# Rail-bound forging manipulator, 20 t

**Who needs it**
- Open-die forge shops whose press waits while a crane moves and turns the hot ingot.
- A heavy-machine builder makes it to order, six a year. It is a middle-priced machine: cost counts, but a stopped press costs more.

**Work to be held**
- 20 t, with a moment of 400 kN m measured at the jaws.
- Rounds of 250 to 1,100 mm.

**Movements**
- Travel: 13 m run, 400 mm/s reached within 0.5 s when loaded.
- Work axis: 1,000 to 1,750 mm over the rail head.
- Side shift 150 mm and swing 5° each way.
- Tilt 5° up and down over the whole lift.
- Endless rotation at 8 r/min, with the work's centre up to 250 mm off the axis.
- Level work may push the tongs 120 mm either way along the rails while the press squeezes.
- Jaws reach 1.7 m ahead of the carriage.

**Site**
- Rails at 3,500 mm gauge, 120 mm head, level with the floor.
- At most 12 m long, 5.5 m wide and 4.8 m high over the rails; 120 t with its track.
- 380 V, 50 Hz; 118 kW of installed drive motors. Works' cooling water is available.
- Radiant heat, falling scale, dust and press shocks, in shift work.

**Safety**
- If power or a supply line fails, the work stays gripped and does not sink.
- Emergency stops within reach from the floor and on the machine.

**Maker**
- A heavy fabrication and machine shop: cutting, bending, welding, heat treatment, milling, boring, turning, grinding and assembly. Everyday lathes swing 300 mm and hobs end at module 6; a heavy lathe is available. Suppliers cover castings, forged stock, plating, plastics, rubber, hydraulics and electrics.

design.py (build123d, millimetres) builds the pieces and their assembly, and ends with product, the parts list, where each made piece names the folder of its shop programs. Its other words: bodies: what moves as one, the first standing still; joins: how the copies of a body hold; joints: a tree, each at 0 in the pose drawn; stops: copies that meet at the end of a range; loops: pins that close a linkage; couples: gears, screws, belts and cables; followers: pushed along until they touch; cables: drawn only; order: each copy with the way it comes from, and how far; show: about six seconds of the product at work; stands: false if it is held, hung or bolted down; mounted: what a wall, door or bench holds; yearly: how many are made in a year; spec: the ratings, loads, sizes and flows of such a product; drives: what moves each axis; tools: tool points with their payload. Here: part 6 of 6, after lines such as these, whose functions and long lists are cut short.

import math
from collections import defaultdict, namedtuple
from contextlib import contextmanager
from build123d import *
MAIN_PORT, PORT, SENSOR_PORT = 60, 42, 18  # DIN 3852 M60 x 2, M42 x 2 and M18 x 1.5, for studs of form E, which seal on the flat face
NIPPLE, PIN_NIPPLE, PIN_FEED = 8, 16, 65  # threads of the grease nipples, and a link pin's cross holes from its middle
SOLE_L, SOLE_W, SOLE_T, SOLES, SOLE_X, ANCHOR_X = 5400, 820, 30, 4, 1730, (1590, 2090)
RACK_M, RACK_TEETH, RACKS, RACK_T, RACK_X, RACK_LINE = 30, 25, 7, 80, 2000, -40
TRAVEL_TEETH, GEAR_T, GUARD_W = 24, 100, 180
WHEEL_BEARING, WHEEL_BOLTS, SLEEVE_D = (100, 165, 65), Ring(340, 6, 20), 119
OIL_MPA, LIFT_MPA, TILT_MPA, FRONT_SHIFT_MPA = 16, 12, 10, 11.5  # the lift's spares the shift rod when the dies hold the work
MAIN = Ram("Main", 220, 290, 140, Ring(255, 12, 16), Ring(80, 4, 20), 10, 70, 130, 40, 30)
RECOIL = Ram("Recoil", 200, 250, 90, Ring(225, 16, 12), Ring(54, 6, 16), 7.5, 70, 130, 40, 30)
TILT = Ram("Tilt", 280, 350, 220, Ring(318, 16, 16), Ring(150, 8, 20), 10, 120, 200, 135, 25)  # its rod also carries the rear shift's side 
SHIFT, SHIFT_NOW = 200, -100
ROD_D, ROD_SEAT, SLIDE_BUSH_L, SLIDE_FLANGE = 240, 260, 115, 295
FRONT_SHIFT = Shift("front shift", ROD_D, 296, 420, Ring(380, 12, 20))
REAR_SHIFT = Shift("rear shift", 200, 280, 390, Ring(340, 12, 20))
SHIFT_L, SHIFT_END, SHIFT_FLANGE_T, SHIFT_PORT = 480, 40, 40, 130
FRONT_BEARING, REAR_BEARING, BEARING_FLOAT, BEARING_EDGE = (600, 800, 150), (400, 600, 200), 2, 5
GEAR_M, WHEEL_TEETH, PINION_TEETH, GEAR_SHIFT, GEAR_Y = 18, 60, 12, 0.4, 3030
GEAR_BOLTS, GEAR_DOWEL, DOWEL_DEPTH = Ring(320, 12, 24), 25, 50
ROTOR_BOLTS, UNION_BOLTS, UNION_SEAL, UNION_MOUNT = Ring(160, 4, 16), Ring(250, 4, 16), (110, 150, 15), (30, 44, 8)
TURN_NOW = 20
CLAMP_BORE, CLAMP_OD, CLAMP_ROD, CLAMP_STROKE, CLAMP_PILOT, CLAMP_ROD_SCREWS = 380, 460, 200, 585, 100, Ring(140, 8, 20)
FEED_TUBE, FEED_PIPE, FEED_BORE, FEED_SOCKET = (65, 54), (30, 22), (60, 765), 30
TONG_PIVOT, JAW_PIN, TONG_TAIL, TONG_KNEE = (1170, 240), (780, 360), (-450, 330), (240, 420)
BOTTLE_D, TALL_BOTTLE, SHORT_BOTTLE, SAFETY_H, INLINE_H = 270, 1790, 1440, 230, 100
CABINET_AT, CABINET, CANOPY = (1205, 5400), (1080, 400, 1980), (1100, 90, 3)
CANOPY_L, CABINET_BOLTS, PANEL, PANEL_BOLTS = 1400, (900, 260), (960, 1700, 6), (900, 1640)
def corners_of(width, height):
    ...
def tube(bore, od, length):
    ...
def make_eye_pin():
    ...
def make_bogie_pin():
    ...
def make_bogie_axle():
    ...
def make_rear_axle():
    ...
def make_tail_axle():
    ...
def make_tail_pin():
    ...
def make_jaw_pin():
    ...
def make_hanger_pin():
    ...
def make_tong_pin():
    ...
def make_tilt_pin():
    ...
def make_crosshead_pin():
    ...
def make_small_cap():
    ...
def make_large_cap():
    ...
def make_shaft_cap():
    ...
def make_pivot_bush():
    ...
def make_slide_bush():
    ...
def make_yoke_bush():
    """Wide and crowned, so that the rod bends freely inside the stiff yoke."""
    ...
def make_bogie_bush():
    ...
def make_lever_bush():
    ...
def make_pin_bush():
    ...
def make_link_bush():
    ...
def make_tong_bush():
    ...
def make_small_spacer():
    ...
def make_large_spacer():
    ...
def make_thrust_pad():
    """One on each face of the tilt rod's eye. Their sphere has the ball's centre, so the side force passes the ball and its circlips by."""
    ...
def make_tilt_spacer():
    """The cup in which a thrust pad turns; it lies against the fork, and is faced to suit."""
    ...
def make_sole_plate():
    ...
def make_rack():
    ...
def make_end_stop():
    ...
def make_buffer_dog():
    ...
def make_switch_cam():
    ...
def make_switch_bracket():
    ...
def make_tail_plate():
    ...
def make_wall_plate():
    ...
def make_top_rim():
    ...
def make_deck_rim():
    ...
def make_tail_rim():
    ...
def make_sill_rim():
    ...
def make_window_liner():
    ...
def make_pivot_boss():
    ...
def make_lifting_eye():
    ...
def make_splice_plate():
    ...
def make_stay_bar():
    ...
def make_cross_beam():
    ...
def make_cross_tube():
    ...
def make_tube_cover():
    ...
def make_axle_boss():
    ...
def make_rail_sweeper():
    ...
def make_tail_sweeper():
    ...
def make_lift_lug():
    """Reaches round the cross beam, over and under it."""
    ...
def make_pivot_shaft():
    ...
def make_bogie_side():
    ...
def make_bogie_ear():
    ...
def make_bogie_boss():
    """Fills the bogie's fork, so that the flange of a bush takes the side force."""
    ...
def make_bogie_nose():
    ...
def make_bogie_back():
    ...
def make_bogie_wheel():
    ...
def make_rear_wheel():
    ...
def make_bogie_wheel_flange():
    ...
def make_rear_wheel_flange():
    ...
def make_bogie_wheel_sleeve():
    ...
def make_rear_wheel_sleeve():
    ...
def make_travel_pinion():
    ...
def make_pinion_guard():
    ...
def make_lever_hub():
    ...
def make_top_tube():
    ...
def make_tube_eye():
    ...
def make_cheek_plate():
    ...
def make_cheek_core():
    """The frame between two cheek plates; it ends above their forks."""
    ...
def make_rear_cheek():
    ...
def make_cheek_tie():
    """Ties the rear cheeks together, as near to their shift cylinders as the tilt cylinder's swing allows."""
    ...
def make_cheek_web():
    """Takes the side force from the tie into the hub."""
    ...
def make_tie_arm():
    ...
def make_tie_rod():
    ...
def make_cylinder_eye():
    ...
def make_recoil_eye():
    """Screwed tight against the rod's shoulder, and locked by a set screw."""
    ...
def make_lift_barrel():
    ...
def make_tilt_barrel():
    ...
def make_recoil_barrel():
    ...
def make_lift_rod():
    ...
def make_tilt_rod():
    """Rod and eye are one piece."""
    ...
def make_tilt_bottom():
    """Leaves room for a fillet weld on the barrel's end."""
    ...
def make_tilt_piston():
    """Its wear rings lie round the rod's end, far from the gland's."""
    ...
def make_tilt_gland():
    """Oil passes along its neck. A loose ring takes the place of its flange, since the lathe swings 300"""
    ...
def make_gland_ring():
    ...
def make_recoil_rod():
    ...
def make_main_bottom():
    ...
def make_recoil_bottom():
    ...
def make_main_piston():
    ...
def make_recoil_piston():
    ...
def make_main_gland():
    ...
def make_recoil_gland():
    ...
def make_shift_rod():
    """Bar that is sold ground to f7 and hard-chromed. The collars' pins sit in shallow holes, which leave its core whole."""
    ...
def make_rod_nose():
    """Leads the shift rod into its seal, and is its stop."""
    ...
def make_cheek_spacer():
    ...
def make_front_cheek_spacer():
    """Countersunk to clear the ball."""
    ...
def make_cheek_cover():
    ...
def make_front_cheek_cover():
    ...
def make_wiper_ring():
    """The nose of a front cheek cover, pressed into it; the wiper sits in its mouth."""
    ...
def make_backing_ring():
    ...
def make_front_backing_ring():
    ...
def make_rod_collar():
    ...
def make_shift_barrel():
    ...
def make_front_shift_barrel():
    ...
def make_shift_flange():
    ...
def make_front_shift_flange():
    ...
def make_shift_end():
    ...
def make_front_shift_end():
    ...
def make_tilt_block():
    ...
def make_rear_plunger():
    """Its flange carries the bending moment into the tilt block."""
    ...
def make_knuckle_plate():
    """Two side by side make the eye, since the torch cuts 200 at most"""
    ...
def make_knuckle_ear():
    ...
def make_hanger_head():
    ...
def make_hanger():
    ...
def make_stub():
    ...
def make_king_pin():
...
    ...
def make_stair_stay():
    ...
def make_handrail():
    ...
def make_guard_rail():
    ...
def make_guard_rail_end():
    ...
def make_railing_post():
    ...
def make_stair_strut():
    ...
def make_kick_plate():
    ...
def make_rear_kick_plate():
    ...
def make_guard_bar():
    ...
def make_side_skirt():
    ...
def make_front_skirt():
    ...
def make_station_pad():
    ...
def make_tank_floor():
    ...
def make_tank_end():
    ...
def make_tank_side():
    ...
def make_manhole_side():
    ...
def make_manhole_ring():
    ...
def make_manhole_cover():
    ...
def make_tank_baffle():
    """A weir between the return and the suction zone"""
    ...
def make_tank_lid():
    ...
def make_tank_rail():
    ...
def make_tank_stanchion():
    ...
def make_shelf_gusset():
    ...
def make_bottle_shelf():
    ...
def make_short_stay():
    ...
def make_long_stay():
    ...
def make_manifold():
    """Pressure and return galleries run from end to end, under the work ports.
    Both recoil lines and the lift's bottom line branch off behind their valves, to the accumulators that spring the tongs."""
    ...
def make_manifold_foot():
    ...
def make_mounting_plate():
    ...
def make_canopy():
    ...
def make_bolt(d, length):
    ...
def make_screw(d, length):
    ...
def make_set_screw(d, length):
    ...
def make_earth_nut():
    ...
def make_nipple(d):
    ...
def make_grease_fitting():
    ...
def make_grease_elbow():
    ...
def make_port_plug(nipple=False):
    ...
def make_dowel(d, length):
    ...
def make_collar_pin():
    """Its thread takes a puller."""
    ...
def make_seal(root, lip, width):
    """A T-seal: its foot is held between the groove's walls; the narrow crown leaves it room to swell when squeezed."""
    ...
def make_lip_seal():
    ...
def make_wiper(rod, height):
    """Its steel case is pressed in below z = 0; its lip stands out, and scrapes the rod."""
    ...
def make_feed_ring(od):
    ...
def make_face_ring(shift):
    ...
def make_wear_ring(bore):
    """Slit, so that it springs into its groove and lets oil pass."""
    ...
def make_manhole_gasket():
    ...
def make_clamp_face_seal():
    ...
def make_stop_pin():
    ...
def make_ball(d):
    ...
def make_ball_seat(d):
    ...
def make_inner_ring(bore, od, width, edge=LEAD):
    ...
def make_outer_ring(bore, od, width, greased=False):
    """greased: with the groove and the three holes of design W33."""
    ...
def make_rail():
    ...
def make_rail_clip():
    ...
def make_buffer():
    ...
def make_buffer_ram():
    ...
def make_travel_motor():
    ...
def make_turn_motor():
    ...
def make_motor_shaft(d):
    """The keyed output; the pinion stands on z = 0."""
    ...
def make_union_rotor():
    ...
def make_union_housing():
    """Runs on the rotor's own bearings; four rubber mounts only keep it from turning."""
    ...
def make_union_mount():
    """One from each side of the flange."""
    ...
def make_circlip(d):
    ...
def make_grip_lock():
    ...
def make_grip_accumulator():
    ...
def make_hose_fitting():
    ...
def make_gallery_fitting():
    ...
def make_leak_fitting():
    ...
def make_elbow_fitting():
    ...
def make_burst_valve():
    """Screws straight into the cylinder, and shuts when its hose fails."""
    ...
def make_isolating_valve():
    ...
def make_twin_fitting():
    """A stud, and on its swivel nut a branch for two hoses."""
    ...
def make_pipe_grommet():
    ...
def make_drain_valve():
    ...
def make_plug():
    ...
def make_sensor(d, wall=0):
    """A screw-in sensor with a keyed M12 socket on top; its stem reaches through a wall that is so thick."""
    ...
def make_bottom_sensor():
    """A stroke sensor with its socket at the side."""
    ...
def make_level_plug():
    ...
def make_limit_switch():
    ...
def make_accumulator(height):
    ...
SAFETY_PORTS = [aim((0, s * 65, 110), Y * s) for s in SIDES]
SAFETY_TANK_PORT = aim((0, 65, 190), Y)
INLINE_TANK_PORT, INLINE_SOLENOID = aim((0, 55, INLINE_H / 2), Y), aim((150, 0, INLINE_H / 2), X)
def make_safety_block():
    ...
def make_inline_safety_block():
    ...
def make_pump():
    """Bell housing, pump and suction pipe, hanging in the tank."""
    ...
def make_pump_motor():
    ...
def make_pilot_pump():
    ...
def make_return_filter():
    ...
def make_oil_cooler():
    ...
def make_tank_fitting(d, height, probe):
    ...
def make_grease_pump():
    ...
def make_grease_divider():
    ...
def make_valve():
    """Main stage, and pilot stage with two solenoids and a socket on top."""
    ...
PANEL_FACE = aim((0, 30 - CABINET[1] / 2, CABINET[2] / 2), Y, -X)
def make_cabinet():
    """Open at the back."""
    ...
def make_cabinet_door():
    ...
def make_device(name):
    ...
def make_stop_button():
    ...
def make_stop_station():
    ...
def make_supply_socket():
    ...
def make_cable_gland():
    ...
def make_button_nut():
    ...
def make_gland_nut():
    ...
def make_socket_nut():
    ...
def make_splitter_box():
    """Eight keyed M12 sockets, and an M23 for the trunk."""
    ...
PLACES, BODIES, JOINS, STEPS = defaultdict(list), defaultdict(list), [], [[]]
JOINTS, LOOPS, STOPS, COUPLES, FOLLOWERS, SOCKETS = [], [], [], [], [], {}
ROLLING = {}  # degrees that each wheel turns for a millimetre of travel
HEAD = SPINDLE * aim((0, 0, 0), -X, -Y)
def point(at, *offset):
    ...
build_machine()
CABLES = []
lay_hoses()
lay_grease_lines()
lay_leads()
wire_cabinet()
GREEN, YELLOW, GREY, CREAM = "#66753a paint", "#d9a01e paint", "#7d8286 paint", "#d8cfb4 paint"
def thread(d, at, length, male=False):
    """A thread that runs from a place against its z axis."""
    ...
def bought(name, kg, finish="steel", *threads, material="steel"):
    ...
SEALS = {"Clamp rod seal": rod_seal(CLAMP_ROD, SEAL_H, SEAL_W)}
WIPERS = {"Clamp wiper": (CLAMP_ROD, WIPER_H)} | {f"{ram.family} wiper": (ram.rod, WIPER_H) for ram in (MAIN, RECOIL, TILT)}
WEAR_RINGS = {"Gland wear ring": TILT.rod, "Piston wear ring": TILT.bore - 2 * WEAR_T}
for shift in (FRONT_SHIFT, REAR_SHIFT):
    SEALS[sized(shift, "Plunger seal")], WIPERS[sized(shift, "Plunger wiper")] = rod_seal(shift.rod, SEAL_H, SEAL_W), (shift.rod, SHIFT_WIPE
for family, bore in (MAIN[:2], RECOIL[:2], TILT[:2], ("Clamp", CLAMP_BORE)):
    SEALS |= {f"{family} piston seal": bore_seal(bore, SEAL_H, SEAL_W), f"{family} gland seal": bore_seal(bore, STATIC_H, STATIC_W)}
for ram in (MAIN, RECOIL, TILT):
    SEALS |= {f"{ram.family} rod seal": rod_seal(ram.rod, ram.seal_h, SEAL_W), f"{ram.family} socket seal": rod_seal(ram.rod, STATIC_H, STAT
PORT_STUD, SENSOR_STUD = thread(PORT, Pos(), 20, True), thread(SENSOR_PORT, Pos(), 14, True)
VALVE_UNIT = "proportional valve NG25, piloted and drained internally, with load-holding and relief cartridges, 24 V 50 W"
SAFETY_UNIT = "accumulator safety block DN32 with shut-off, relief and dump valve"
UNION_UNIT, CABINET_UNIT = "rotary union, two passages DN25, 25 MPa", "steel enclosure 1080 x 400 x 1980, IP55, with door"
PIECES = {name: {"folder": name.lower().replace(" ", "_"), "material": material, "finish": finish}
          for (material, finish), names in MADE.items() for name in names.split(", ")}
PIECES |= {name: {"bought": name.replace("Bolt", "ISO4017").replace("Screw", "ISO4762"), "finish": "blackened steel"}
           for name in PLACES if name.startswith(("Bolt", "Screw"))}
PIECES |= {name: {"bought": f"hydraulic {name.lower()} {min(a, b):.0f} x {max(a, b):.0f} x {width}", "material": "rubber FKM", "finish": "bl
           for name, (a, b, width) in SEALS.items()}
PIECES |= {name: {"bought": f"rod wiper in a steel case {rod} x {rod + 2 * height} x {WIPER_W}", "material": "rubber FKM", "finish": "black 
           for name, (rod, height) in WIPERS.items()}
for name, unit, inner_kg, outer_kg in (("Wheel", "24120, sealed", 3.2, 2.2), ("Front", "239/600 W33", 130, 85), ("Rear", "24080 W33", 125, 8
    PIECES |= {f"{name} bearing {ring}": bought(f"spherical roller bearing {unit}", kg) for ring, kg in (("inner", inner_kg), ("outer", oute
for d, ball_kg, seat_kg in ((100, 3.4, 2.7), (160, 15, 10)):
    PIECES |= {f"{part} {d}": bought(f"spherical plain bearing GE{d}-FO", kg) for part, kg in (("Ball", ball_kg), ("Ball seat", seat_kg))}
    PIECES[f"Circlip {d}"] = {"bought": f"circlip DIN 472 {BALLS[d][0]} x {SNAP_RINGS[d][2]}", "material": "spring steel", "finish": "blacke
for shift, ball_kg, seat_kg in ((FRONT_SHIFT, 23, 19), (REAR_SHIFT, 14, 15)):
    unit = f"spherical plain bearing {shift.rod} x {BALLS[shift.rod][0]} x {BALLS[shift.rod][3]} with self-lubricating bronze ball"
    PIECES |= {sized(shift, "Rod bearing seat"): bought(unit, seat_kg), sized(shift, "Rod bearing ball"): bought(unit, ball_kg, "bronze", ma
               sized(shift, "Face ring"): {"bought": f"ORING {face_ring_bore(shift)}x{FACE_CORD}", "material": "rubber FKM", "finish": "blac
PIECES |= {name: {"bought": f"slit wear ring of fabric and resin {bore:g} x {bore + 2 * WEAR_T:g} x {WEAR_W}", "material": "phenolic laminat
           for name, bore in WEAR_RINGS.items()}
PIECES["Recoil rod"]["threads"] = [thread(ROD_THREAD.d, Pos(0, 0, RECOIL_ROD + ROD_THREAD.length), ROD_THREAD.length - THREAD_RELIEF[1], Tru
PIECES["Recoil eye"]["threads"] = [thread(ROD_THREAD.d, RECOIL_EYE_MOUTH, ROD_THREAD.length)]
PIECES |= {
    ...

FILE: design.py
    "Level plug": bought("oil level sight plug M18 x 1.5", 0.05, "brass", SENSOR_STUD, material="brass"),
    "Plug": bought("screw plug DIN 908 M18 x 1.5", 0.04, "blackened steel", SENSOR_STUD),
    "Stroke sensor": bought("microwave cylinder stroke sensor 24 V 2 W", 0.35, "stainless steel", SENSOR_STUD),
    "Bottom sensor": bought("microwave cylinder stroke sensor with long stem and swivel side socket 24 V 2 W", 0.4, "stainless steel", SENSOR_STUD),
    "Encoder": bought("absolute multiturn encoder 24 V 2 W", 0.4, "aluminium", SENSOR_STUD),
    "Pressure sensor": bought("pressure transmitter 25 MPa 24 V 1 W", 0.15, "stainless steel", SENSOR_STUD),
    "Limit switch": bought("inductive proximity sensor M18, range 20 mm, 24 V 1 W", 0.12, "stainless steel", thread(SENSOR_PORT, Pos(), 55, True)),
    "Valve": bought(VALVE_UNIT, 22, GREY),
    "Lift valve": bought(f"{VALVE_UNIT}, with pressure reducer {LIFT_MPA} MPa", 24, GREY),
    "Tilt valve": bought(f"{VALVE_UNIT}, with pressure reducer {TILT_MPA} MPa", 24, GREY),
    "Front shift valve": bought(f"{VALVE_UNIT}, with pressure reducer {FRONT_SHIFT_MPA} MPa", 24, GREY),
    "Tall accumulator": bought("bladder accumulator 63 l, 31.5 MPa", 170, GREY, PORT_STUD),
    "Short accumulator": bought("bladder accumulator 50 l, 31.5 MPa", 135, GREY, PORT_STUD),
    "Safety block": bought(SAFETY_UNIT, 32, GREY, *[thread(PORT, at, 26) for at in (Pos(0, 0, SAFETY_H), *SAFETY_PORTS)], thread(SENSOR_PORT, SAFETY_TANK_PORT, 20)),
    "Inline safety block": bought(SAFETY_UNIT + ", in line, behind a solenoid seat valve that is shut without current, 24 V 30 W", 11, GREY, PORT_STUD,
                                  thread(PORT, Pos(0, 0, INLINE_H), 26), thread(SENSOR_PORT, INLINE_TANK_PORT, 20)),
    "Pump": bought("pressure-compensated axial-piston pump 107 cm3 with bell housing, coupling, relief and check valve, suction pipe", 120, GREY),
    "Pump motor": bought("three-phase motor IEC 250M V1, 380 V 55 kW, with rain cowl", 420, "#66777a paint"),
    "Pilot pump": bought("pressure-compensated pump set 10 cm3 with relief and check valve, motor 380 V 7.5 kW", 95, "#66777a paint"),
    "Return filter": bought("tank-top return filter 630 l/min", 30, "#7a2a2a paint"),
    "Oil cooler": bought("shell-and-tube oil cooler 40 kW", 60, GREY),
    "Grease pump": bought("central grease pump 20 l, 24 V 100 W", 35, GREY),
    "Breather": bought("tank breather filter M42 x 2", 1, GREY, PORT_STUD),
    "Level switch": bought("oil level and temperature sensor 24 V 1 W", 1, GREY, PORT_STUD),
    "Cabinet": bought(CABINET_UNIT, 130, CREAM, *[thread(12, at, 20) for p in corners_of(*PANEL_BOLTS) for at in [PANEL_FACE * Pos(*p)]],
                      *[thread(12, Pos(*p, CABINET[2]), 20) for p in corners_of(*CABINET_BOLTS)]),
    "Cabinet door": bought(CABINET_UNIT, 36, CREAM),
    "Main breaker": bought("moulded-case circuit breaker 380 V 250 A", 4, "grey plastic", material="PC"),
    "Soft starter": bought("soft starter with fuses, overload relay and line contactor 380 V 110 A", 9, "dark grey plastic", material="PC"),
    "Pilot starter": bought("motor-protecting breaker with contactor 380 V 16 A", 1, "grey plastic", material="PC"),
    "Control breaker": bought("three-pole circuit breaker 380 V 6 A", 0.4, "grey plastic", material="PC"),
    "Power supply": bought("power supply 380 V to 24 V 40 A with fused outputs", 2, "aluminium", material="aluminium"),
    "Safety relay": bought("two-channel safety relay with three stop circuits and monitored reset 24 V", 0.5, "yellow plastic", material="PC"),
    "Fieldbus station": bought("fieldbus input and output station 24 V", 2, "dark grey plastic", material="PC"),
    "Valve amplifier": bought("eight-channel valve driver 24 V 20 A", 5, "aluminium", material="aluminium"),
    "Stop button": bought("emergency stop button 22 mm, two channels", 0.1, "red plastic", thread(22, Pos(), 15, True), material="PC"),
    "Stop station": bought("emergency stop button in a box, two channels, IP67", 0.4, "red plastic", material="PC"),
    "Supply socket": bought("keyed inlet connector 380 V 250 A with earth and fieldbus contacts", 3, "red plastic", thread(80, Pos(), 40, True), material="PA6"),
    "Cable gland": bought("cable gland M40 x 1.5", 0.15, "nickel", thread(40, Pos(), 12, True), material="brass"),
    "Gland nut": bought("lock nut M40 x 1.5", 0.05, "brass", thread(40, Pos(0, 0, 8), 8), material="brass"),
    "Button nut": bought("lock nut M22 x 1", 0.03, "brass", thread(22, Pos(0, 0, 8), 8), material="brass"),
    "Socket nut": bought("lock nut M80 x 2", 0.13, "brass", thread(80, Pos(0, 0, 8), 8), material="brass"),
    "Splitter box": bought("eight-way M12 splitter box 24 V, IP67", 0.5, "yellow plastic", material="PA6"),
}


def copies(name, shape):
    return [at * shape for at in PLACES[name]]


if __name__ == "__main__":
    assembly = Compound(children=[
        *copies("Sole plate", make_sole_plate()),  # Sole plate
        *copies("Rack", make_rack()),  # Rack
        *copies("Switch cam", make_switch_cam()),  # Switch cam
        *copies("End stop", make_end_stop()),  # End stop
        *copies("Rail", make_rail()),  # Rail
        *copies("Rail clip", make_rail_clip()),  # Rail clip
        *copies("Buffer", make_buffer()),  # Buffer
        *copies("Buffer ram", make_buffer_ram()),  # Buffer ram
        *copies("Bolt M16x40", make_bolt(16, 40)),  # Bolt M16x40
        *copies("Wall plate", make_wall_plate()),  # Wall plate
        *copies("Tail plate", make_tail_plate()),  # Tail plate
        *copies("Top rim", make_top_rim()),  # Top rim
        *copies("Deck rim", make_deck_rim()),  # Deck rim
        *copies("Sill rim", make_sill_rim()),  # Sill rim
        *copies("Window liner", make_window_liner()),  # Window liner
        *copies("Rail sweeper", make_rail_sweeper()),  # Rail sweeper
        *copies("Tail sweeper", make_tail_sweeper()),  # Tail sweeper
        *copies("Pivot boss", make_pivot_boss()),  # Pivot boss
        *copies("Tail rim", make_tail_rim()),  # Tail rim
        *copies("Axle boss", make_axle_boss()),  # Axle boss
        *copies("Bogie boss", make_bogie_boss()),  # Bogie boss
        *copies("Splice plate", make_splice_plate()),  # Splice plate
        *copies("Pinion guard", make_pinion_guard()),  # Pinion guard
        *copies("Switch bracket", make_switch_bracket()),  # Switch bracket
        *copies("Lifting eye", make_lifting_eye()),  # Lifting eye
        *copies("Cross beam", make_cross_beam()),  # Cross beam
        *copies("Lift lug", make_lift_lug()),  # Lift lug
        *copies("Buffer dog", make_buffer_dog()),  # Buffer dog
        *copies("Cross tube", make_cross_tube()),  # Cross tube
        *copies("Deck bracket", make_deck_bracket()),  # Deck bracket
        *copies("Deck", make_deck()),  # Deck
        *copies("Stair stay", make_stair_stay()),  # Stair stay
        *copies("Stay bar", make_stay_bar()),  # Stay bar
        *copies("Stringer", make_stringer()),  # Stringer
        *copies("Tread", make_tread()),  # Tread
        *copies("Kick plate", make_kick_plate()),  # Kick plate
        *copies("Railing post", make_railing_post()),  # Railing post
        *copies("Stair strut", make_stair_strut()),  # Stair strut
        *copies("Handrail", make_handrail()),  # Handrail
        *copies("Tank floor", make_tank_floor()),  # Tank floor
        *copies("Tank side", make_tank_side()),  # Tank side
        *copies("Manhole side", make_manhole_side()),  # Manhole side
        *copies("Manhole ring", make_manhole_ring()),  # Manhole ring
        *copies("Tank baffle", make_tank_baffle()),  # Tank baffle
        *copies("Tank end", make_tank_end()),  # Tank end
        *copies("Bottle shelf", make_bottle_shelf()),  # Bottle shelf
        *copies("Shelf gusset", make_shelf_gusset()),  # Shelf gusset
        *copies("Short stay", make_short_stay()),  # Short stay
        *copies("Long stay", make_long_stay()),  # Long stay
        *copies("Drain valve", make_drain_valve()),  # Drain valve
        *copies("Tank lid", make_tank_lid()),  # Tank lid
        *copies("Tank rail", make_tank_rail()),  # Tank rail
        *copies("Tank stanchion", make_tank_stanchion()),  # Tank stanchion
        *copies("Guard rail", make_guard_rail()),  # Guard rail
        *copies("Guard rail end", make_guard_rail_end()),  # Guard rail end
        *copies("Rear kick plate", make_rear_kick_plate()),  # Rear kick plate
        *copies("Guard bar", make_guard_bar()),  # Guard bar
        *copies("Side skirt", make_side_skirt()),  # Side skirt
        *copies("Front skirt", make_front_skirt()),  # Front skirt
        *copies("Station pad", make_station_pad()),  # Station pad
        *copies("Tube cover", make_tube_cover()),  # Tube cover
        *copies("Lift barrel", make_lift_barrel()),  # Lift barrel
        *copies("Main bottom", make_main_bottom()),  # Main bottom
        *copies("Cylinder eye", make_cylinder_eye()),  # Cylinder eye
        *copies("Circlip 100", make_circlip(100)),  # Circlip 100
        *copies("Ball seat 100", make_ball_seat(100)),  # Ball seat 100
        *copies("Ball 100", make_ball(100)),  # Ball 100
        *copies("Small spacer", make_small_spacer()),  # Small spacer
        *copies("Grease nipple", make_nipple(NIPPLE)),  # Grease nipple
        *copies("Grease fitting", make_grease_fitting()),  # Grease fitting
        *copies("Grease elbow", make_grease_elbow()),  # Grease elbow
        *copies("Grease divider", make_grease_divider()),  # Grease divider
        *copies("Lift rod", make_lift_rod()),  # Lift rod
        *copies("Main gland", make_main_gland()),  # Main gland
        *copies("Main rod seal", make_seal(*SEALS["Main rod seal"])),  # Main rod seal
        *copies("Main wiper", make_wiper(*WIPERS["Main wiper"])),  # Main wiper
        *copies("Main gland seal", make_seal(*SEALS["Main gland seal"])),  # Main gland seal
        *copies("Main piston", make_main_piston()),  # Main piston
        *copies("Main piston seal", make_seal(*SEALS["Main piston seal"])),  # Main piston seal
        *copies("Main socket seal", make_seal(*SEALS["Main socket seal"])),  # Main socket seal
        *copies("Screw M20x90", make_screw(20, 90)),  # Screw M20x90
        *copies("Screw M16x70", make_screw(16, 70)),  # Screw M16x70
        *copies("Burst valve", make_burst_valve()),  # Burst valve
        *copies("Hose fitting", make_hose_fitting()),  # Hose fitting
        *copies("Stroke sensor", make_sensor(36, SHIFT_END)),  # Stroke sensor
        *copies("Bottom sensor", make_bottom_sensor()),  # Bottom sensor
        *copies("Eye pin", make_eye_pin()),  # Eye pin
        *copies("Small cap", make_small_cap()),  # Small cap
        *copies("Bogie bush", make_bogie_bush()),  # Bogie bush
        *copies("Bogie side", make_bogie_side()),  # Bogie side
        *copies("Bogie nose", make_bogie_nose()),  # Bogie nose
        *copies("Bogie back", make_bogie_back()),  # Bogie back
        *copies("Bogie ear", make_bogie_ear()),  # Bogie ear
        *copies("Bolt M24x40", make_bolt(24, 40)),  # Bolt M24x40
        *copies("Bogie wheel", make_bogie_wheel()),  # Bogie wheel
        *copies("Wheel bearing outer", make_outer_ring(*WHEEL_BEARING)),  # Wheel bearing outer
        *copies("Wheel bearing inner", make_inner_ring(*WHEEL_BEARING)),  # Wheel bearing inner
        *copies("Bogie wheel flange", make_bogie_wheel_flange()),  # Bogie wheel flange
        *copies("Bolt M20x50", make_bolt(20, 50)),  # Bolt M20x50
        *copies("Bogie wheel sleeve", make_bogie_wheel_sleeve()),  # Bogie wheel sleeve
        *copies("Bogie axle", make_bogie_axle()),  # Bogie axle
        *copies("Bogie pin", make_bogie_pin()),  # Bogie pin
        *copies("Grease plug", make_port_plug(nipple=True)),  # Grease plug
        *copies("Rear wheel", make_rear_wheel()),  # Rear wheel
        *copies("Rear wheel flange", make_rear_wheel_flange()),  # Rear wheel flange
        *copies("Rear wheel sleeve", make_rear_wheel_sleeve()),  # Rear wheel sleeve
        *copies("Rear axle", make_rear_axle()),  # Rear axle
        *copies("Tail axle", make_tail_axle()),  # Tail axle
        *copies("Travel motor", make_travel_motor()),  # Travel motor
        *copies("Travel motor shaft", make_motor_shaft(160)),  # Travel motor shaft
        *copies("Encoder", make_sensor(58)),  # Encoder
        *copies("Leak fitting", make_leak_fitting()),  # Leak fitting
        *copies("Bolt M20x70", make_bolt(20, 70)),  # Bolt M20x70
        *copies("Travel pinion", make_travel_pinion()),  # Travel pinion
        *copies("Large cap", make_large_cap()),  # Large cap
        *copies("Limit switch", make_limit_switch()),  # Limit switch
        *copies("Plug", make_plug()),  # Plug
        *copies("Housing tube", make_housing_tube()),  # Housing tube
        *copies("Outrigger", make_outrigger()),  # Outrigger
        *copies("King saddle", make_king_saddle()),  # King saddle
        *copies("King pin", make_king_pin()),  # King pin
        *copies("Front ring", make_front_ring()),  # Front ring
        *copies("Front block", make_front_block()),  # Front block
        *copies("Rear block", make_rear_block()),  # Rear block
        *copies("Trunnion", make_trunnion()),  # Trunnion
        *copies("Stub", make_stub()),  # Stub
        *copies("Housing neck", make_housing_neck()),  # Housing neck
        *copies("Case front", make_case_front()),  # Case front
        *copies("Case rim", make_case_rim()),  # Case rim
        *copies("Thrust ring", make_thrust_ring()),  # Thrust ring
        *copies("Spindle", make_spindle()),  # Spindle
        *copies("Spindle tail", make_spindle_tail()),  # Spindle tail
        *copies("Guide bush", make_guide_bush()),  # Guide bush
        *copies("Pin nipple", make_nipple(PIN_NIPPLE)),  # Pin nipple
        *copies("Clamp barrel", make_clamp_barrel()),  # Clamp barrel
        *copies("Clamp cap", make_clamp_cap()),  # Clamp cap
        *copies("Crosshead lug", make_crosshead_lug()),  # Crosshead lug
        *copies("Clamp rod", make_clamp_rod()),  # Clamp rod
        *copies("Clamp gland", make_clamp_gland()),  # Clamp gland
        *copies("Clamp rod seal", make_seal(*SEALS["Clamp rod seal"])),  # Clamp rod seal
        *copies("Clamp wiper", make_wiper(*WIPERS["Clamp wiper"])),  # Clamp wiper
        *copies("Clamp gland seal", make_seal(*SEALS["Clamp gland seal"])),  # Clamp gland seal
        *copies("Clamp piston", make_clamp_piston()),  # Clamp piston
        *copies("Clamp piston seal", make_seal(*SEALS["Clamp piston seal"])),  # Clamp piston seal
        *copies("Clamp face seal", make_clamp_face_seal()),  # Clamp face seal
        *copies("Screw M20x140", make_screw(20, 140)),  # Screw M20x140
        *copies("Feed pipe", make_feed_pipe()),  # Feed pipe
        *copies("Feed pipe end", make_feed_pipe_end()),  # Feed pipe end
        *copies("Feed pipe ring", make_feed_ring(FEED_PIPE[0])),  # Feed pipe ring
        *copies("Feed tube", make_feed_tube()),  # Feed tube
        *copies("Feed tube end", make_feed_tube_end()),  # Feed tube end
        *copies("Feed tube ring", make_feed_ring(FEED_TUBE[0])),  # Feed tube ring
        *copies("Seal sleeve", make_seal_sleeve()),  # Seal sleeve
        *copies("Distance ring", make_distance_ring()),  # Distance ring
        *copies("Front cover", make_front_cover()),  # Front cover
        *copies("Lip seal", make_lip_seal()),  # Lip seal
        *copies("Front bearing inner", make_inner_ring(*FRONT_BEARING, BEARING_EDGE)),  # Front bearing inner
        *copies("Front bearing outer", make_outer_ring(*FRONT_BEARING, greased=True)),  # Front bearing outer
        *copies("Screw M20x70", make_screw(20, 70)),  # Screw M20x70
        *copies("Rear bearing inner", make_inner_ring(*REAR_BEARING, BEARING_EDGE)),  # Rear bearing inner
        *copies("Rear bearing outer", make_outer_ring(*REAR_BEARING, greased=True)),  # Rear bearing outer
        *copies("Bearing retainer", make_bearing_retainer()),  # Bearing retainer
        *copies("Screw M20x280", make_screw(20, 280)),  # Screw M20x280
        *copies("Dowel 25x100", make_dowel(GEAR_DOWEL + 0.02, 2 * DOWEL_DEPTH)),  # Dowel 25x100
        *copies("Gear wheel", make_gear_wheel()),  # Gear wheel
        *copies("Bolt M24x140", make_bolt(24, 140)),  # Bolt M24x140
        *copies("Union rotor", make_union_rotor()),  # Union rotor
        *copies("Case cover", make_case_cover()),  # Case cover
        *copies("Bolt M20x80", make_bolt(20, 80)),  # Bolt M20x80
        *copies("Union seal", tube(*UNION_SEAL)),  # Union seal
        *copies("Union housing", make_union_housing()),  # Union housing
        *copies("Union mount", make_union_mount()),  # Union mount
        *copies("Bolt M16x60", make_bolt(16, 60)),  # Bolt M16x60
        *copies("Grip lock", make_grip_lock()),  # Grip lock
        *copies("Screw M12x100", make_screw(12, 100)),  # Screw M12x100
        *copies("Grip accumulator", make_grip_accumulator()),  # Grip accumulator
        *copies("Pressure sensor", make_sensor(24)),  # Pressure sensor
        *copies("Vent plug", make_plug()),  # Vent plug
        *copies("Level plug", make_level_plug()),  # Level plug
        *copies("Turn motor", make_turn_motor()),  # Turn motor
        *copies("Turn motor shaft", make_motor_shaft(100)),  # Turn motor shaft
        *copies("Gear pinion", make_gear_pinion()),  # Gear pinion
        *copies("Yoke tube", make_yoke_tube()),  # Yoke tube
        *copies("Yoke rib", make_yoke_rib()),  # Yoke rib
        *copies("Slide bush", make_slide_bush()),  # Slide bush
        *copies("Yoke bush", make_yoke_bush()),  # Yoke bush
        *copies("Guide hub", make_guide_hub()),  # Guide hub
        *copies("Guide arm", make_guide_arm()),  # Guide arm
        *copies("Hub lug", make_hub_lug()),  # Hub lug
        *copies("Link bush", make_link_bush()),  # Link bush
        *copies("Guide shaft", make_guide_shaft()),  # Guide shaft
        *copies("Hanger", make_hanger()),  # Hanger
        *copies("Hanger head", make_hanger_head()),  # Hanger head
        *copies("Circlip 160", make_circlip(160)),  # Circlip 160
        *copies("Ball seat 160", make_ball_seat(160)),  # Ball seat 160
        *copies("Ball 160", make_ball(160)),  # Ball 160
        *copies("Large spacer", make_large_spacer()),  # Large spacer
        *copies("Pin bush", make_pin_bush()),  # Pin bush
        *copies("Knuckle plate", make_knuckle_plate()),  # Knuckle plate
        *copies("Knuckle ear", make_knuckle_ear()),  # Knuckle ear
        *copies("Hanger pin", make_hanger_pin()),  # Hanger pin
        *copies("Recoil barrel", make_recoil_barrel()),  # Recoil barrel
        *copies("Recoil bottom", make_recoil_bottom()),  # Recoil bottom
        *copies("Recoil rod", make_recoil_rod()),  # Recoil rod
        *copies("Recoil eye", make_recoil_eye()),  # Recoil eye
        *copies("Set screw", make_set_screw(12, 30)),  # Set screw
        *copies("Recoil gland", make_recoil_gland()),  # Recoil gland
        *copies("Recoil rod seal", make_seal(*SEALS["Recoil rod seal"])),  # Recoil rod seal
        *copies("Recoil wiper", make_wiper(*WIPERS["Recoil wiper"])),  # Recoil wiper
        *copies("Recoil gland seal", make_seal(*SEALS["Recoil gland seal"])),  # Recoil gland seal
        *copies("Recoil piston", make_recoil_piston()),  # Recoil piston
        *copies("Recoil piston seal", make_seal(*SEALS["Recoil piston seal"])),  # Recoil piston seal
        *copies("Recoil socket seal", make_seal(*SEALS["Recoil socket seal"])),  # Recoil socket seal
        *copies("Screw M16x80", make_screw(16, 80)),  # Screw M16x80
        *copies("Screw M12x70", make_screw(12, 70)),  # Screw M12x70
        *copies("Tong head", make_tong_head()),  # Tong head
        *copies("Screw M48x180", make_screw(48, 180)),  # Screw M48x180
        *copies("Tong link", make_tong_link()),  # Tong link
        *copies("Tong bush", make_tong_bush()),  # Tong bush
        *copies("Crosshead pin", make_crosshead_pin()),  # Crosshead pin
        *copies("Tong lever", make_tong_lever()),  # Tong lever
        *copies("Lever bush", make_lever_bush()),  # Lever bush
        *copies("Jaw", make_jaw()),  # Jaw
        *copies("Jaw shim", make_jaw_shim()),  # Jaw shim
        *copies("Jaw pin", make_jaw_pin()),  # Jaw pin
        *copies("Stop pin", make_stop_pin()),  # Stop pin
        *copies("Tong pin", make_tong_pin()),  # Tong pin
        *copies("Tail pin", make_tail_pin()),  # Tail pin
        *copies("Lever hub", make_lever_hub()),  # Lever hub
        *copies("Rear cheek", make_rear_cheek()),  # Rear cheek
        *copies("Cheek tie", make_cheek_tie()),  # Cheek tie
        *copies("Cheek web", make_cheek_web()),  # Cheek web
        *copies("Tie arm", make_tie_arm()),  # Tie arm
        *copies("Pivot bush", make_pivot_bush()),  # Pivot bush
        *copies("Rod bearing seat", make_ball_seat(REAR_SHIFT.rod)),  # Rod bearing seat
        *copies("Rod bearing ball", make_ball(REAR_SHIFT.rod)),  # Rod bearing ball
        *copies("Cheek spacer", make_cheek_spacer()),  # Cheek spacer
        *copies("Cheek cover", make_cheek_cover()),  # Cheek cover
        *copies("Plunger wiper", make_wiper(*WIPERS["Plunger wiper"])),  # Plunger wiper
        *copies("Rear plunger", make_rear_plunger()),  # Rear plunger
        *copies("Tilt barrel", make_tilt_barrel()),  # Tilt barrel
        *copies("Tilt bottom", make_tilt_bottom()),  # Tilt bottom
        *copies("Tilt block", make_tilt_block()),  # Tilt block
        *copies("Tilt rod", make_tilt_rod()),  # Tilt rod
        *copies("Tilt spacer", make_tilt_spacer()),  # Tilt spacer
        *copies("Thrust pad", make_thrust_pad()),  # Thrust pad
        *copies("Gland ring", make_gland_ring()),  # Gland ring
        *copies("Tilt gland", make_tilt_gland()),  # Tilt gland
        *copies("Tilt rod seal", make_seal(*SEALS["Tilt rod seal"])),  # Tilt rod seal
        *copies("Tilt wiper", make_wiper(*WIPERS["Tilt wiper"])),  # Tilt wiper
        *copies("Tilt gland seal", make_seal(*SEALS["Tilt gland seal"])),  # Tilt gland seal
        *copies("Tilt piston", make_tilt_piston()),  # Tilt piston
        *copies("Tilt piston seal", make_seal(*SEALS["Tilt piston seal"])),  # Tilt piston seal
        *copies("Tilt socket seal", make_seal(*SEALS["Tilt socket seal"])),  # Tilt socket seal
        *copies("Gland wear ring", make_wear_ring(WEAR_RINGS["Gland wear ring"])),  # Gland wear ring
        *copies("Piston wear ring", make_wear_ring(WEAR_RINGS["Piston wear ring"])),  # Piston wear ring
        *copies("Screw M24x90", make_screw(24, 90)),  # Screw M24x90
        *copies("Shift barrel", make_shift_barrel()),  # Shift barrel
        *copies("Shift flange", make_shift_flange()),  # Shift flange
        *copies("Shift end", make_shift_end()),  # Shift end
        *copies("Plunger seal", make_seal(*SEALS["Plunger seal"])),  # Plunger seal
        *copies("Backing ring", make_backing_ring()),  # Backing ring
        *copies("Face ring", make_face_ring(REAR_SHIFT)),  # Face ring
        *copies("Tie rod", make_tie_rod()),  # Tie rod
        *copies("Pivot shaft", make_pivot_shaft()),  # Pivot shaft
        *copies("Shaft cap", make_shaft_cap()),  # Shaft cap
        *copies("Tilt pin", make_tilt_pin()),  # Tilt pin
        *copies("Cheek plate", make_cheek_plate()),  # Cheek plate
        *copies("Cheek core", make_cheek_core()),  # Cheek core
        *copies("Top tube", make_top_tube()),  # Top tube
        *copies("Tube eye", make_tube_eye()),  # Tube eye
        *copies("Rod collar", make_rod_collar()),  # Rod collar
        *copies("Shift rod", make_shift_rod()),  # Shift rod
        *copies("Collar pin", make_collar_pin()),  # Collar pin
        *copies("Rod nose", make_rod_nose()),  # Rod nose
        *copies("Screw M16x50", make_screw(16, 50)),  # Screw M16x50
        *copies("Front rod bearing seat", make_ball_seat(ROD_D)),  # Front rod bearing seat
        *copies("Front rod bearing ball", make_ball(ROD_D)),  # Front rod bearing ball
        *copies("Front cheek spacer", make_front_cheek_spacer()),  # Front cheek spacer
        *copies("Front cheek cover", make_front_cheek_cover()),  # Front cheek cover

        *copies("Wiper ring", make_wiper_ring()),  # Wiper ring
        *copies("Front plunger wiper", make_wiper(*WIPERS["Front plunger wiper"])),  # Front plunger wiper
        *copies("Front shift barrel", make_front_shift_barrel()),  # Front shift barrel
        *copies("Front shift flange", make_front_shift_flange()),  # Front shift flange
        *copies("Front shift end", make_front_shift_end()),  # Front shift end
        *copies("Front backing ring", make_front_backing_ring()),  # Front backing ring
        *copies("Front plunger seal", make_seal(*SEALS["Front plunger seal"])),  # Front plunger seal
        *copies("Front face ring", make_face_ring(FRONT_SHIFT)),  # Front face ring
        *copies("Manifold", make_manifold()),  # Manifold
        *copies("Manifold foot", make_manifold_foot()),  # Manifold foot
        *copies("Elbow fitting", make_elbow_fitting()),  # Elbow fitting
        *copies("Valve", make_valve()),  # Valve
        *copies("Screw M12x60", make_screw(12, 60)),  # Screw M12x60
        *copies("Twin fitting", make_twin_fitting()),  # Twin fitting
        *copies("Lift valve", make_valve()),  # Lift valve
        *copies("Tilt valve", make_valve()),  # Tilt valve
        *copies("Front shift valve", make_valve()),  # Front shift valve
        *copies("Gallery fitting", make_gallery_fitting()),  # Gallery fitting
        *copies("Bypass fitting", make_gallery_fitting()),  # Bypass fitting
        *copies("Isolating valve", make_isolating_valve()),  # Isolating valve
        *copies("Port plug", make_port_plug()),  # Port plug
        *copies("Inline safety block", make_inline_safety_block()),  # Inline safety block
        *copies("Short accumulator", make_accumulator(SHORT_BOTTLE)),  # Short accumulator
        *copies("Safety block", make_safety_block()),  # Safety block
        *copies("Tall accumulator", make_accumulator(TALL_BOTTLE)),  # Tall accumulator
        *copies("Pipe grommet", make_pipe_grommet()),  # Pipe grommet
        *copies("Pump", make_pump()),  # Pump
        *copies("Pump motor", make_pump_motor()),  # Pump motor
        *copies("Pilot pump", make_pilot_pump()),  # Pilot pump
        *copies("Return filter", make_return_filter()),  # Return filter
        *copies("Oil cooler", make_oil_cooler()),  # Oil cooler
        *copies("Grease pump", make_grease_pump()),  # Grease pump
        *copies("Breather", make_tank_fitting(120, 130, 10)),  # Breather
        *copies("Level switch", make_tank_fitting(70, 70, 700)),  # Level switch
        *copies("Manhole gasket", make_manhole_gasket()),  # Manhole gasket
        *copies("Manhole cover", make_manhole_cover()),  # Manhole cover
        *copies("Bolt M12x35", make_bolt(12, 35)),  # Bolt M12x35
        *copies("Stop station", make_stop_station()),  # Stop station
        *copies("Screw M6x16", make_screw(6, 16)),  # Screw M6x16
        *copies("Splitter box", make_splitter_box()),  # Splitter box
        *copies("Screw M6x40", make_screw(6, 40)),  # Screw M6x40
        *copies("Cabinet", make_cabinet()),  # Cabinet
        *copies("Stop button", make_stop_button()),  # Stop button
        *copies("Button nut", make_button_nut()),  # Button nut
        *copies("Supply socket", make_supply_socket()),  # Supply socket
        *copies("Socket nut", make_socket_nut()),  # Socket nut
        *copies("Cable gland", make_cable_gland()),  # Cable gland
        *copies("Gland nut", make_gland_nut()),  # Gland nut
        *copies("Bolt M16x35", make_bolt(16, 35)),  # Bolt M16x35
        *copies("Mounting plate", make_mounting_plate()),  # Mounting plate
        *copies("Bolt M12x20", make_bolt(12, 20)),  # Bolt M12x20
        *copies("Earth nut", make_earth_nut()),  # Earth nut
        *copies("Main breaker", make_device("Main breaker")),  # Main breaker
        *copies("Screw M6x12", make_screw(6, 12)),  # Screw M6x12
        *copies("Soft starter", make_device("Soft starter")),  # Soft starter
        *copies("Pilot starter", make_device("Pilot starter")),  # Pilot starter
        *copies("Power supply", make_device("Power supply")),  # Power supply
        *copies("Control breaker", make_device("Control breaker")),  # Control breaker
        *copies("Safety relay", make_device("Safety relay")),  # Safety relay
        *copies("Fieldbus station", make_device("Fieldbus station")),  # Fieldbus station
        *copies("Valve amplifier", make_device("Valve amplifier")),  # Valve amplifier
        *copies("Cabinet door", make_cabinet_door()),  # Cabinet door
        *copies("Canopy", make_canopy()),  # Canopy
    ])


def drive(name, fixed, moving, rated, speed):
    """Rated at the working pressure; the relief valves open a quarter above it. A brake or a load-holding valve holds each axis."""
    return {"joint": name, "by": [fixed, moving], "rated": round(rated, -3), "peak": round(1.25 * rated, -3), "speed": speed, "brake": True}


def push(bore, rod=0, mpa=OIL_MPA):
    return 0.95 * mpa * math.pi / 4 * (bore ** 2 - rod ** 2)


def twist(cm3):
    return 0.88 * OIL_MPA * cm3 / (2 * math.pi)


def run_to(y):
    return {"travel": y} | {wheel: y * turn for wheel, turn in ROLLING.items()}


product = {
    "name": "Rail-bound forging manipulator, 20 t",
    "yearly": 6,
    "pieces": PIECES,
    "bodies": BODIES,
    "joins": JOINS,  # multi-pass MAG welds; the heavy weldments are stress-relieved before boring. The beads are left out
    "joints": JOINTS,
    "stops": STOPS,
    "loops": LOOPS,
    "couples": COUPLES,
    "followers": FOLLOWERS,
    "drives": [
        drive("travel", "Travel motor-1", "Travel motor shaft-1", 2 * 5 * twist(2000) / (RACK_M * TRAVEL_TEETH / 2000), 450),  # both motors as one drive
        drive("near lift", "Lift barrel-1", "Lift rod-1", 2 * push(MAIN.bore, mpa=LIFT_MPA), 75),  # both cylinders as one drive
        drive("front shift", "Front shift barrel-1", "Shift rod-1", push(ROD_D, mpa=FRONT_SHIFT_MPA), 100),
        drive("rear shift.slide", "Shift barrel-1", "Rear plunger-1", push(REAR_SHIFT.rod), 100),
        drive("tilt", "Tilt barrel-1", "Tilt rod-1", push(TILT.bore, mpa=TILT_MPA), 120),
        drive("near recoil", "Recoil barrel-1", "Recoil rod-1", 2 * push(RECOIL.bore, RECOIL.rod), 60),  # both cylinders as one drive
        drive("rotation", "Turn motor-1", "Turn motor shaft-1", 2 * twist(3150) * WHEEL_TEETH / PINION_TEETH, 60),  # both motors as one drive
        drive("grip", "Clamp piston-1", "Clamp barrel-1", push(CLAMP_BORE), 45),
    ],
    "tools": [{"on": "Tong head-1", "at": point(HEAD, TONG_PIVOT[0] + JAW_PIN[0], 0, 0), "payload_kg": 20000}],
    # Supply rails
    #   380 V 3~, 225 A: supply socket, main breaker (250 A), starters, and through the control breaker (6 A) the power supply;
    #   the earth core ends on a stud of the mounting plate, and leads from two more studs earth the frame and the door
    #   24 V, 40 A: power supply, for the safety relay, the fieldbus station and the grease pump
    #   24 V safe, 20 A: safety relay, for the valve amplifier, the isolating valve, the starters' contactors and the station's valve outputs
    #   oil, 16 MPa, 310 l/min: both pumps into the manifold; the pilot pump charges the two rear tall accumulators, which feed
    #   the manifold through the isolating valve. Return oil goes through the cooler; a check valve lets cold oil pass it
    # Gas springs, each on its own safety block, between valve and cylinders
    #   lift: the front tall accumulator, precharged to 8 MPa, so that the loaded tongs follow the press down and come back
    #   recoil: a short accumulator on each side of the pistons, precharged to 6 MPa, each behind a seat valve that is open only while
    #   the dies squeeze the work. Shut, they leave the axis stiff: its valve centres it by the stroke sensor, and the holding valves lock it
    #   each safety block relieves and dumps into the tank by a line of its own
    # Grease and water
    #   the grease pump feeds a divider on the deck (four lever bushes, near recoil eye), and through it one on the carrier (both spindle
    #   bearings, both trunnions, king pin, tilt eye); the other joints are greased by hand, and the rotation gears dip into oil
    #   cooling water: two fittings in the deck's tail, and hoses to the oil cooler
    #   the works' drag chain, which brings current and water to the carriage, is left out
    # Loads
    #   two pump motors, 55 kW, 103 A: a soft starter each (110 A), cable 4 x 35 mm2
    #   pilot pump, 7.5 kW, 15 A: pilot starter, cable 4 x 4 mm2
    #   grease pump, 4 A: an output of the fieldbus station, cable 3 x 1.5 mm2
    #   travel and rotation motors, and all cylinders: one valve an axis, and hoses A and B; a valve takes 2 A from its channel of
    #   the valve amplifier, through splitter box 1
    #   travel and rotation brakes: springs close them, and the pressure in the motors' hoses opens them
    #   the recoil springs' two seat valves, 1.3 A each: valve outputs of the fieldbus station, through splitter box 2
    # Inputs of the fieldbus station
    #   splitter box 2: travel encoder, both limit switches, lift stroke, oil pressure
    #   splitter box 3: rotation encoder, strokes of recoil, tilt and both shifts, grip pressure
    #   oil level and temperature: a cable of its own
    # Interlock: from the strokes of lift, tilt, recoil and both shifts, the control stops each valve before the carrier comes within 15 of
    #   the cross beams, the cross tube, the front lever's hub or the rear cheeks. The whole tilt is free at tong heights of 1250 to 1700,
    #   with no swing and the recoil centred; it narrows to 1 degree nose up at the lowest lift, and 1 degree nose down at the highest.
    #   The recoil springs' seat valves open only where the whole recoil is free, as it is at every height within 1 degree of level
    # Outputs of the fieldbus station: start and stop of each pump, in series with the safety relay, and the relay's reset
    # Each stop button (cabinet, three stations through splitter box 4, the desk through the supply socket) opens both channels of the
    # safety relay: the pumps stop, the seat valves shut the supply and recoil accumulators off, the valves centre, and brakes and holding valves close.
    "cables": CABLES,
    "order": STEPS[0],
    "show": [
        {"move": {"near lift": 270, "grip": 190, "rotation": -TURN_NOW, "front shift": -SHIFT_NOW, "rear shift.slide": -SHIFT_NOW,
                  "tilt": 0, "near recoil": 0, "upper jaw": -18, "lower jaw": -18}, "seconds": 1.2},
        {"move": run_to(-2500), "seconds": 1},
        {"move": {"grip": -200, "upper jaw": 14, "lower jaw": 14}, "seconds": 0.8},
        {"move": {"near lift": 540, "tilt": 200}, "seconds": 1},
        {"move": {"rotation": 70, **run_to(-2000), "tilt": 0, "near recoil": 40}, "seconds": 1},
        {"move": {"rotation": 160, **run_to(-1500), "near recoil": 0, "front shift": 220, "near lift": 220}, "seconds": 1},
    ],
    "stands": False,
    "mounted": [f"Sole plate-{k + 1}" for k in range(2 * SOLES)],
    "spec": {
        "grams": 105e6,
        "volts": 380,
        "watts": 118000,
        "flows": [{"of": "oil", "bar": 10 * OIL_MPA, "in": point(SOCKETS["P1"][1], 0, 0, -5), "out": point(SOCKETS["P3"][1], 0, 0, -5), "bore": 20}],
    },
}
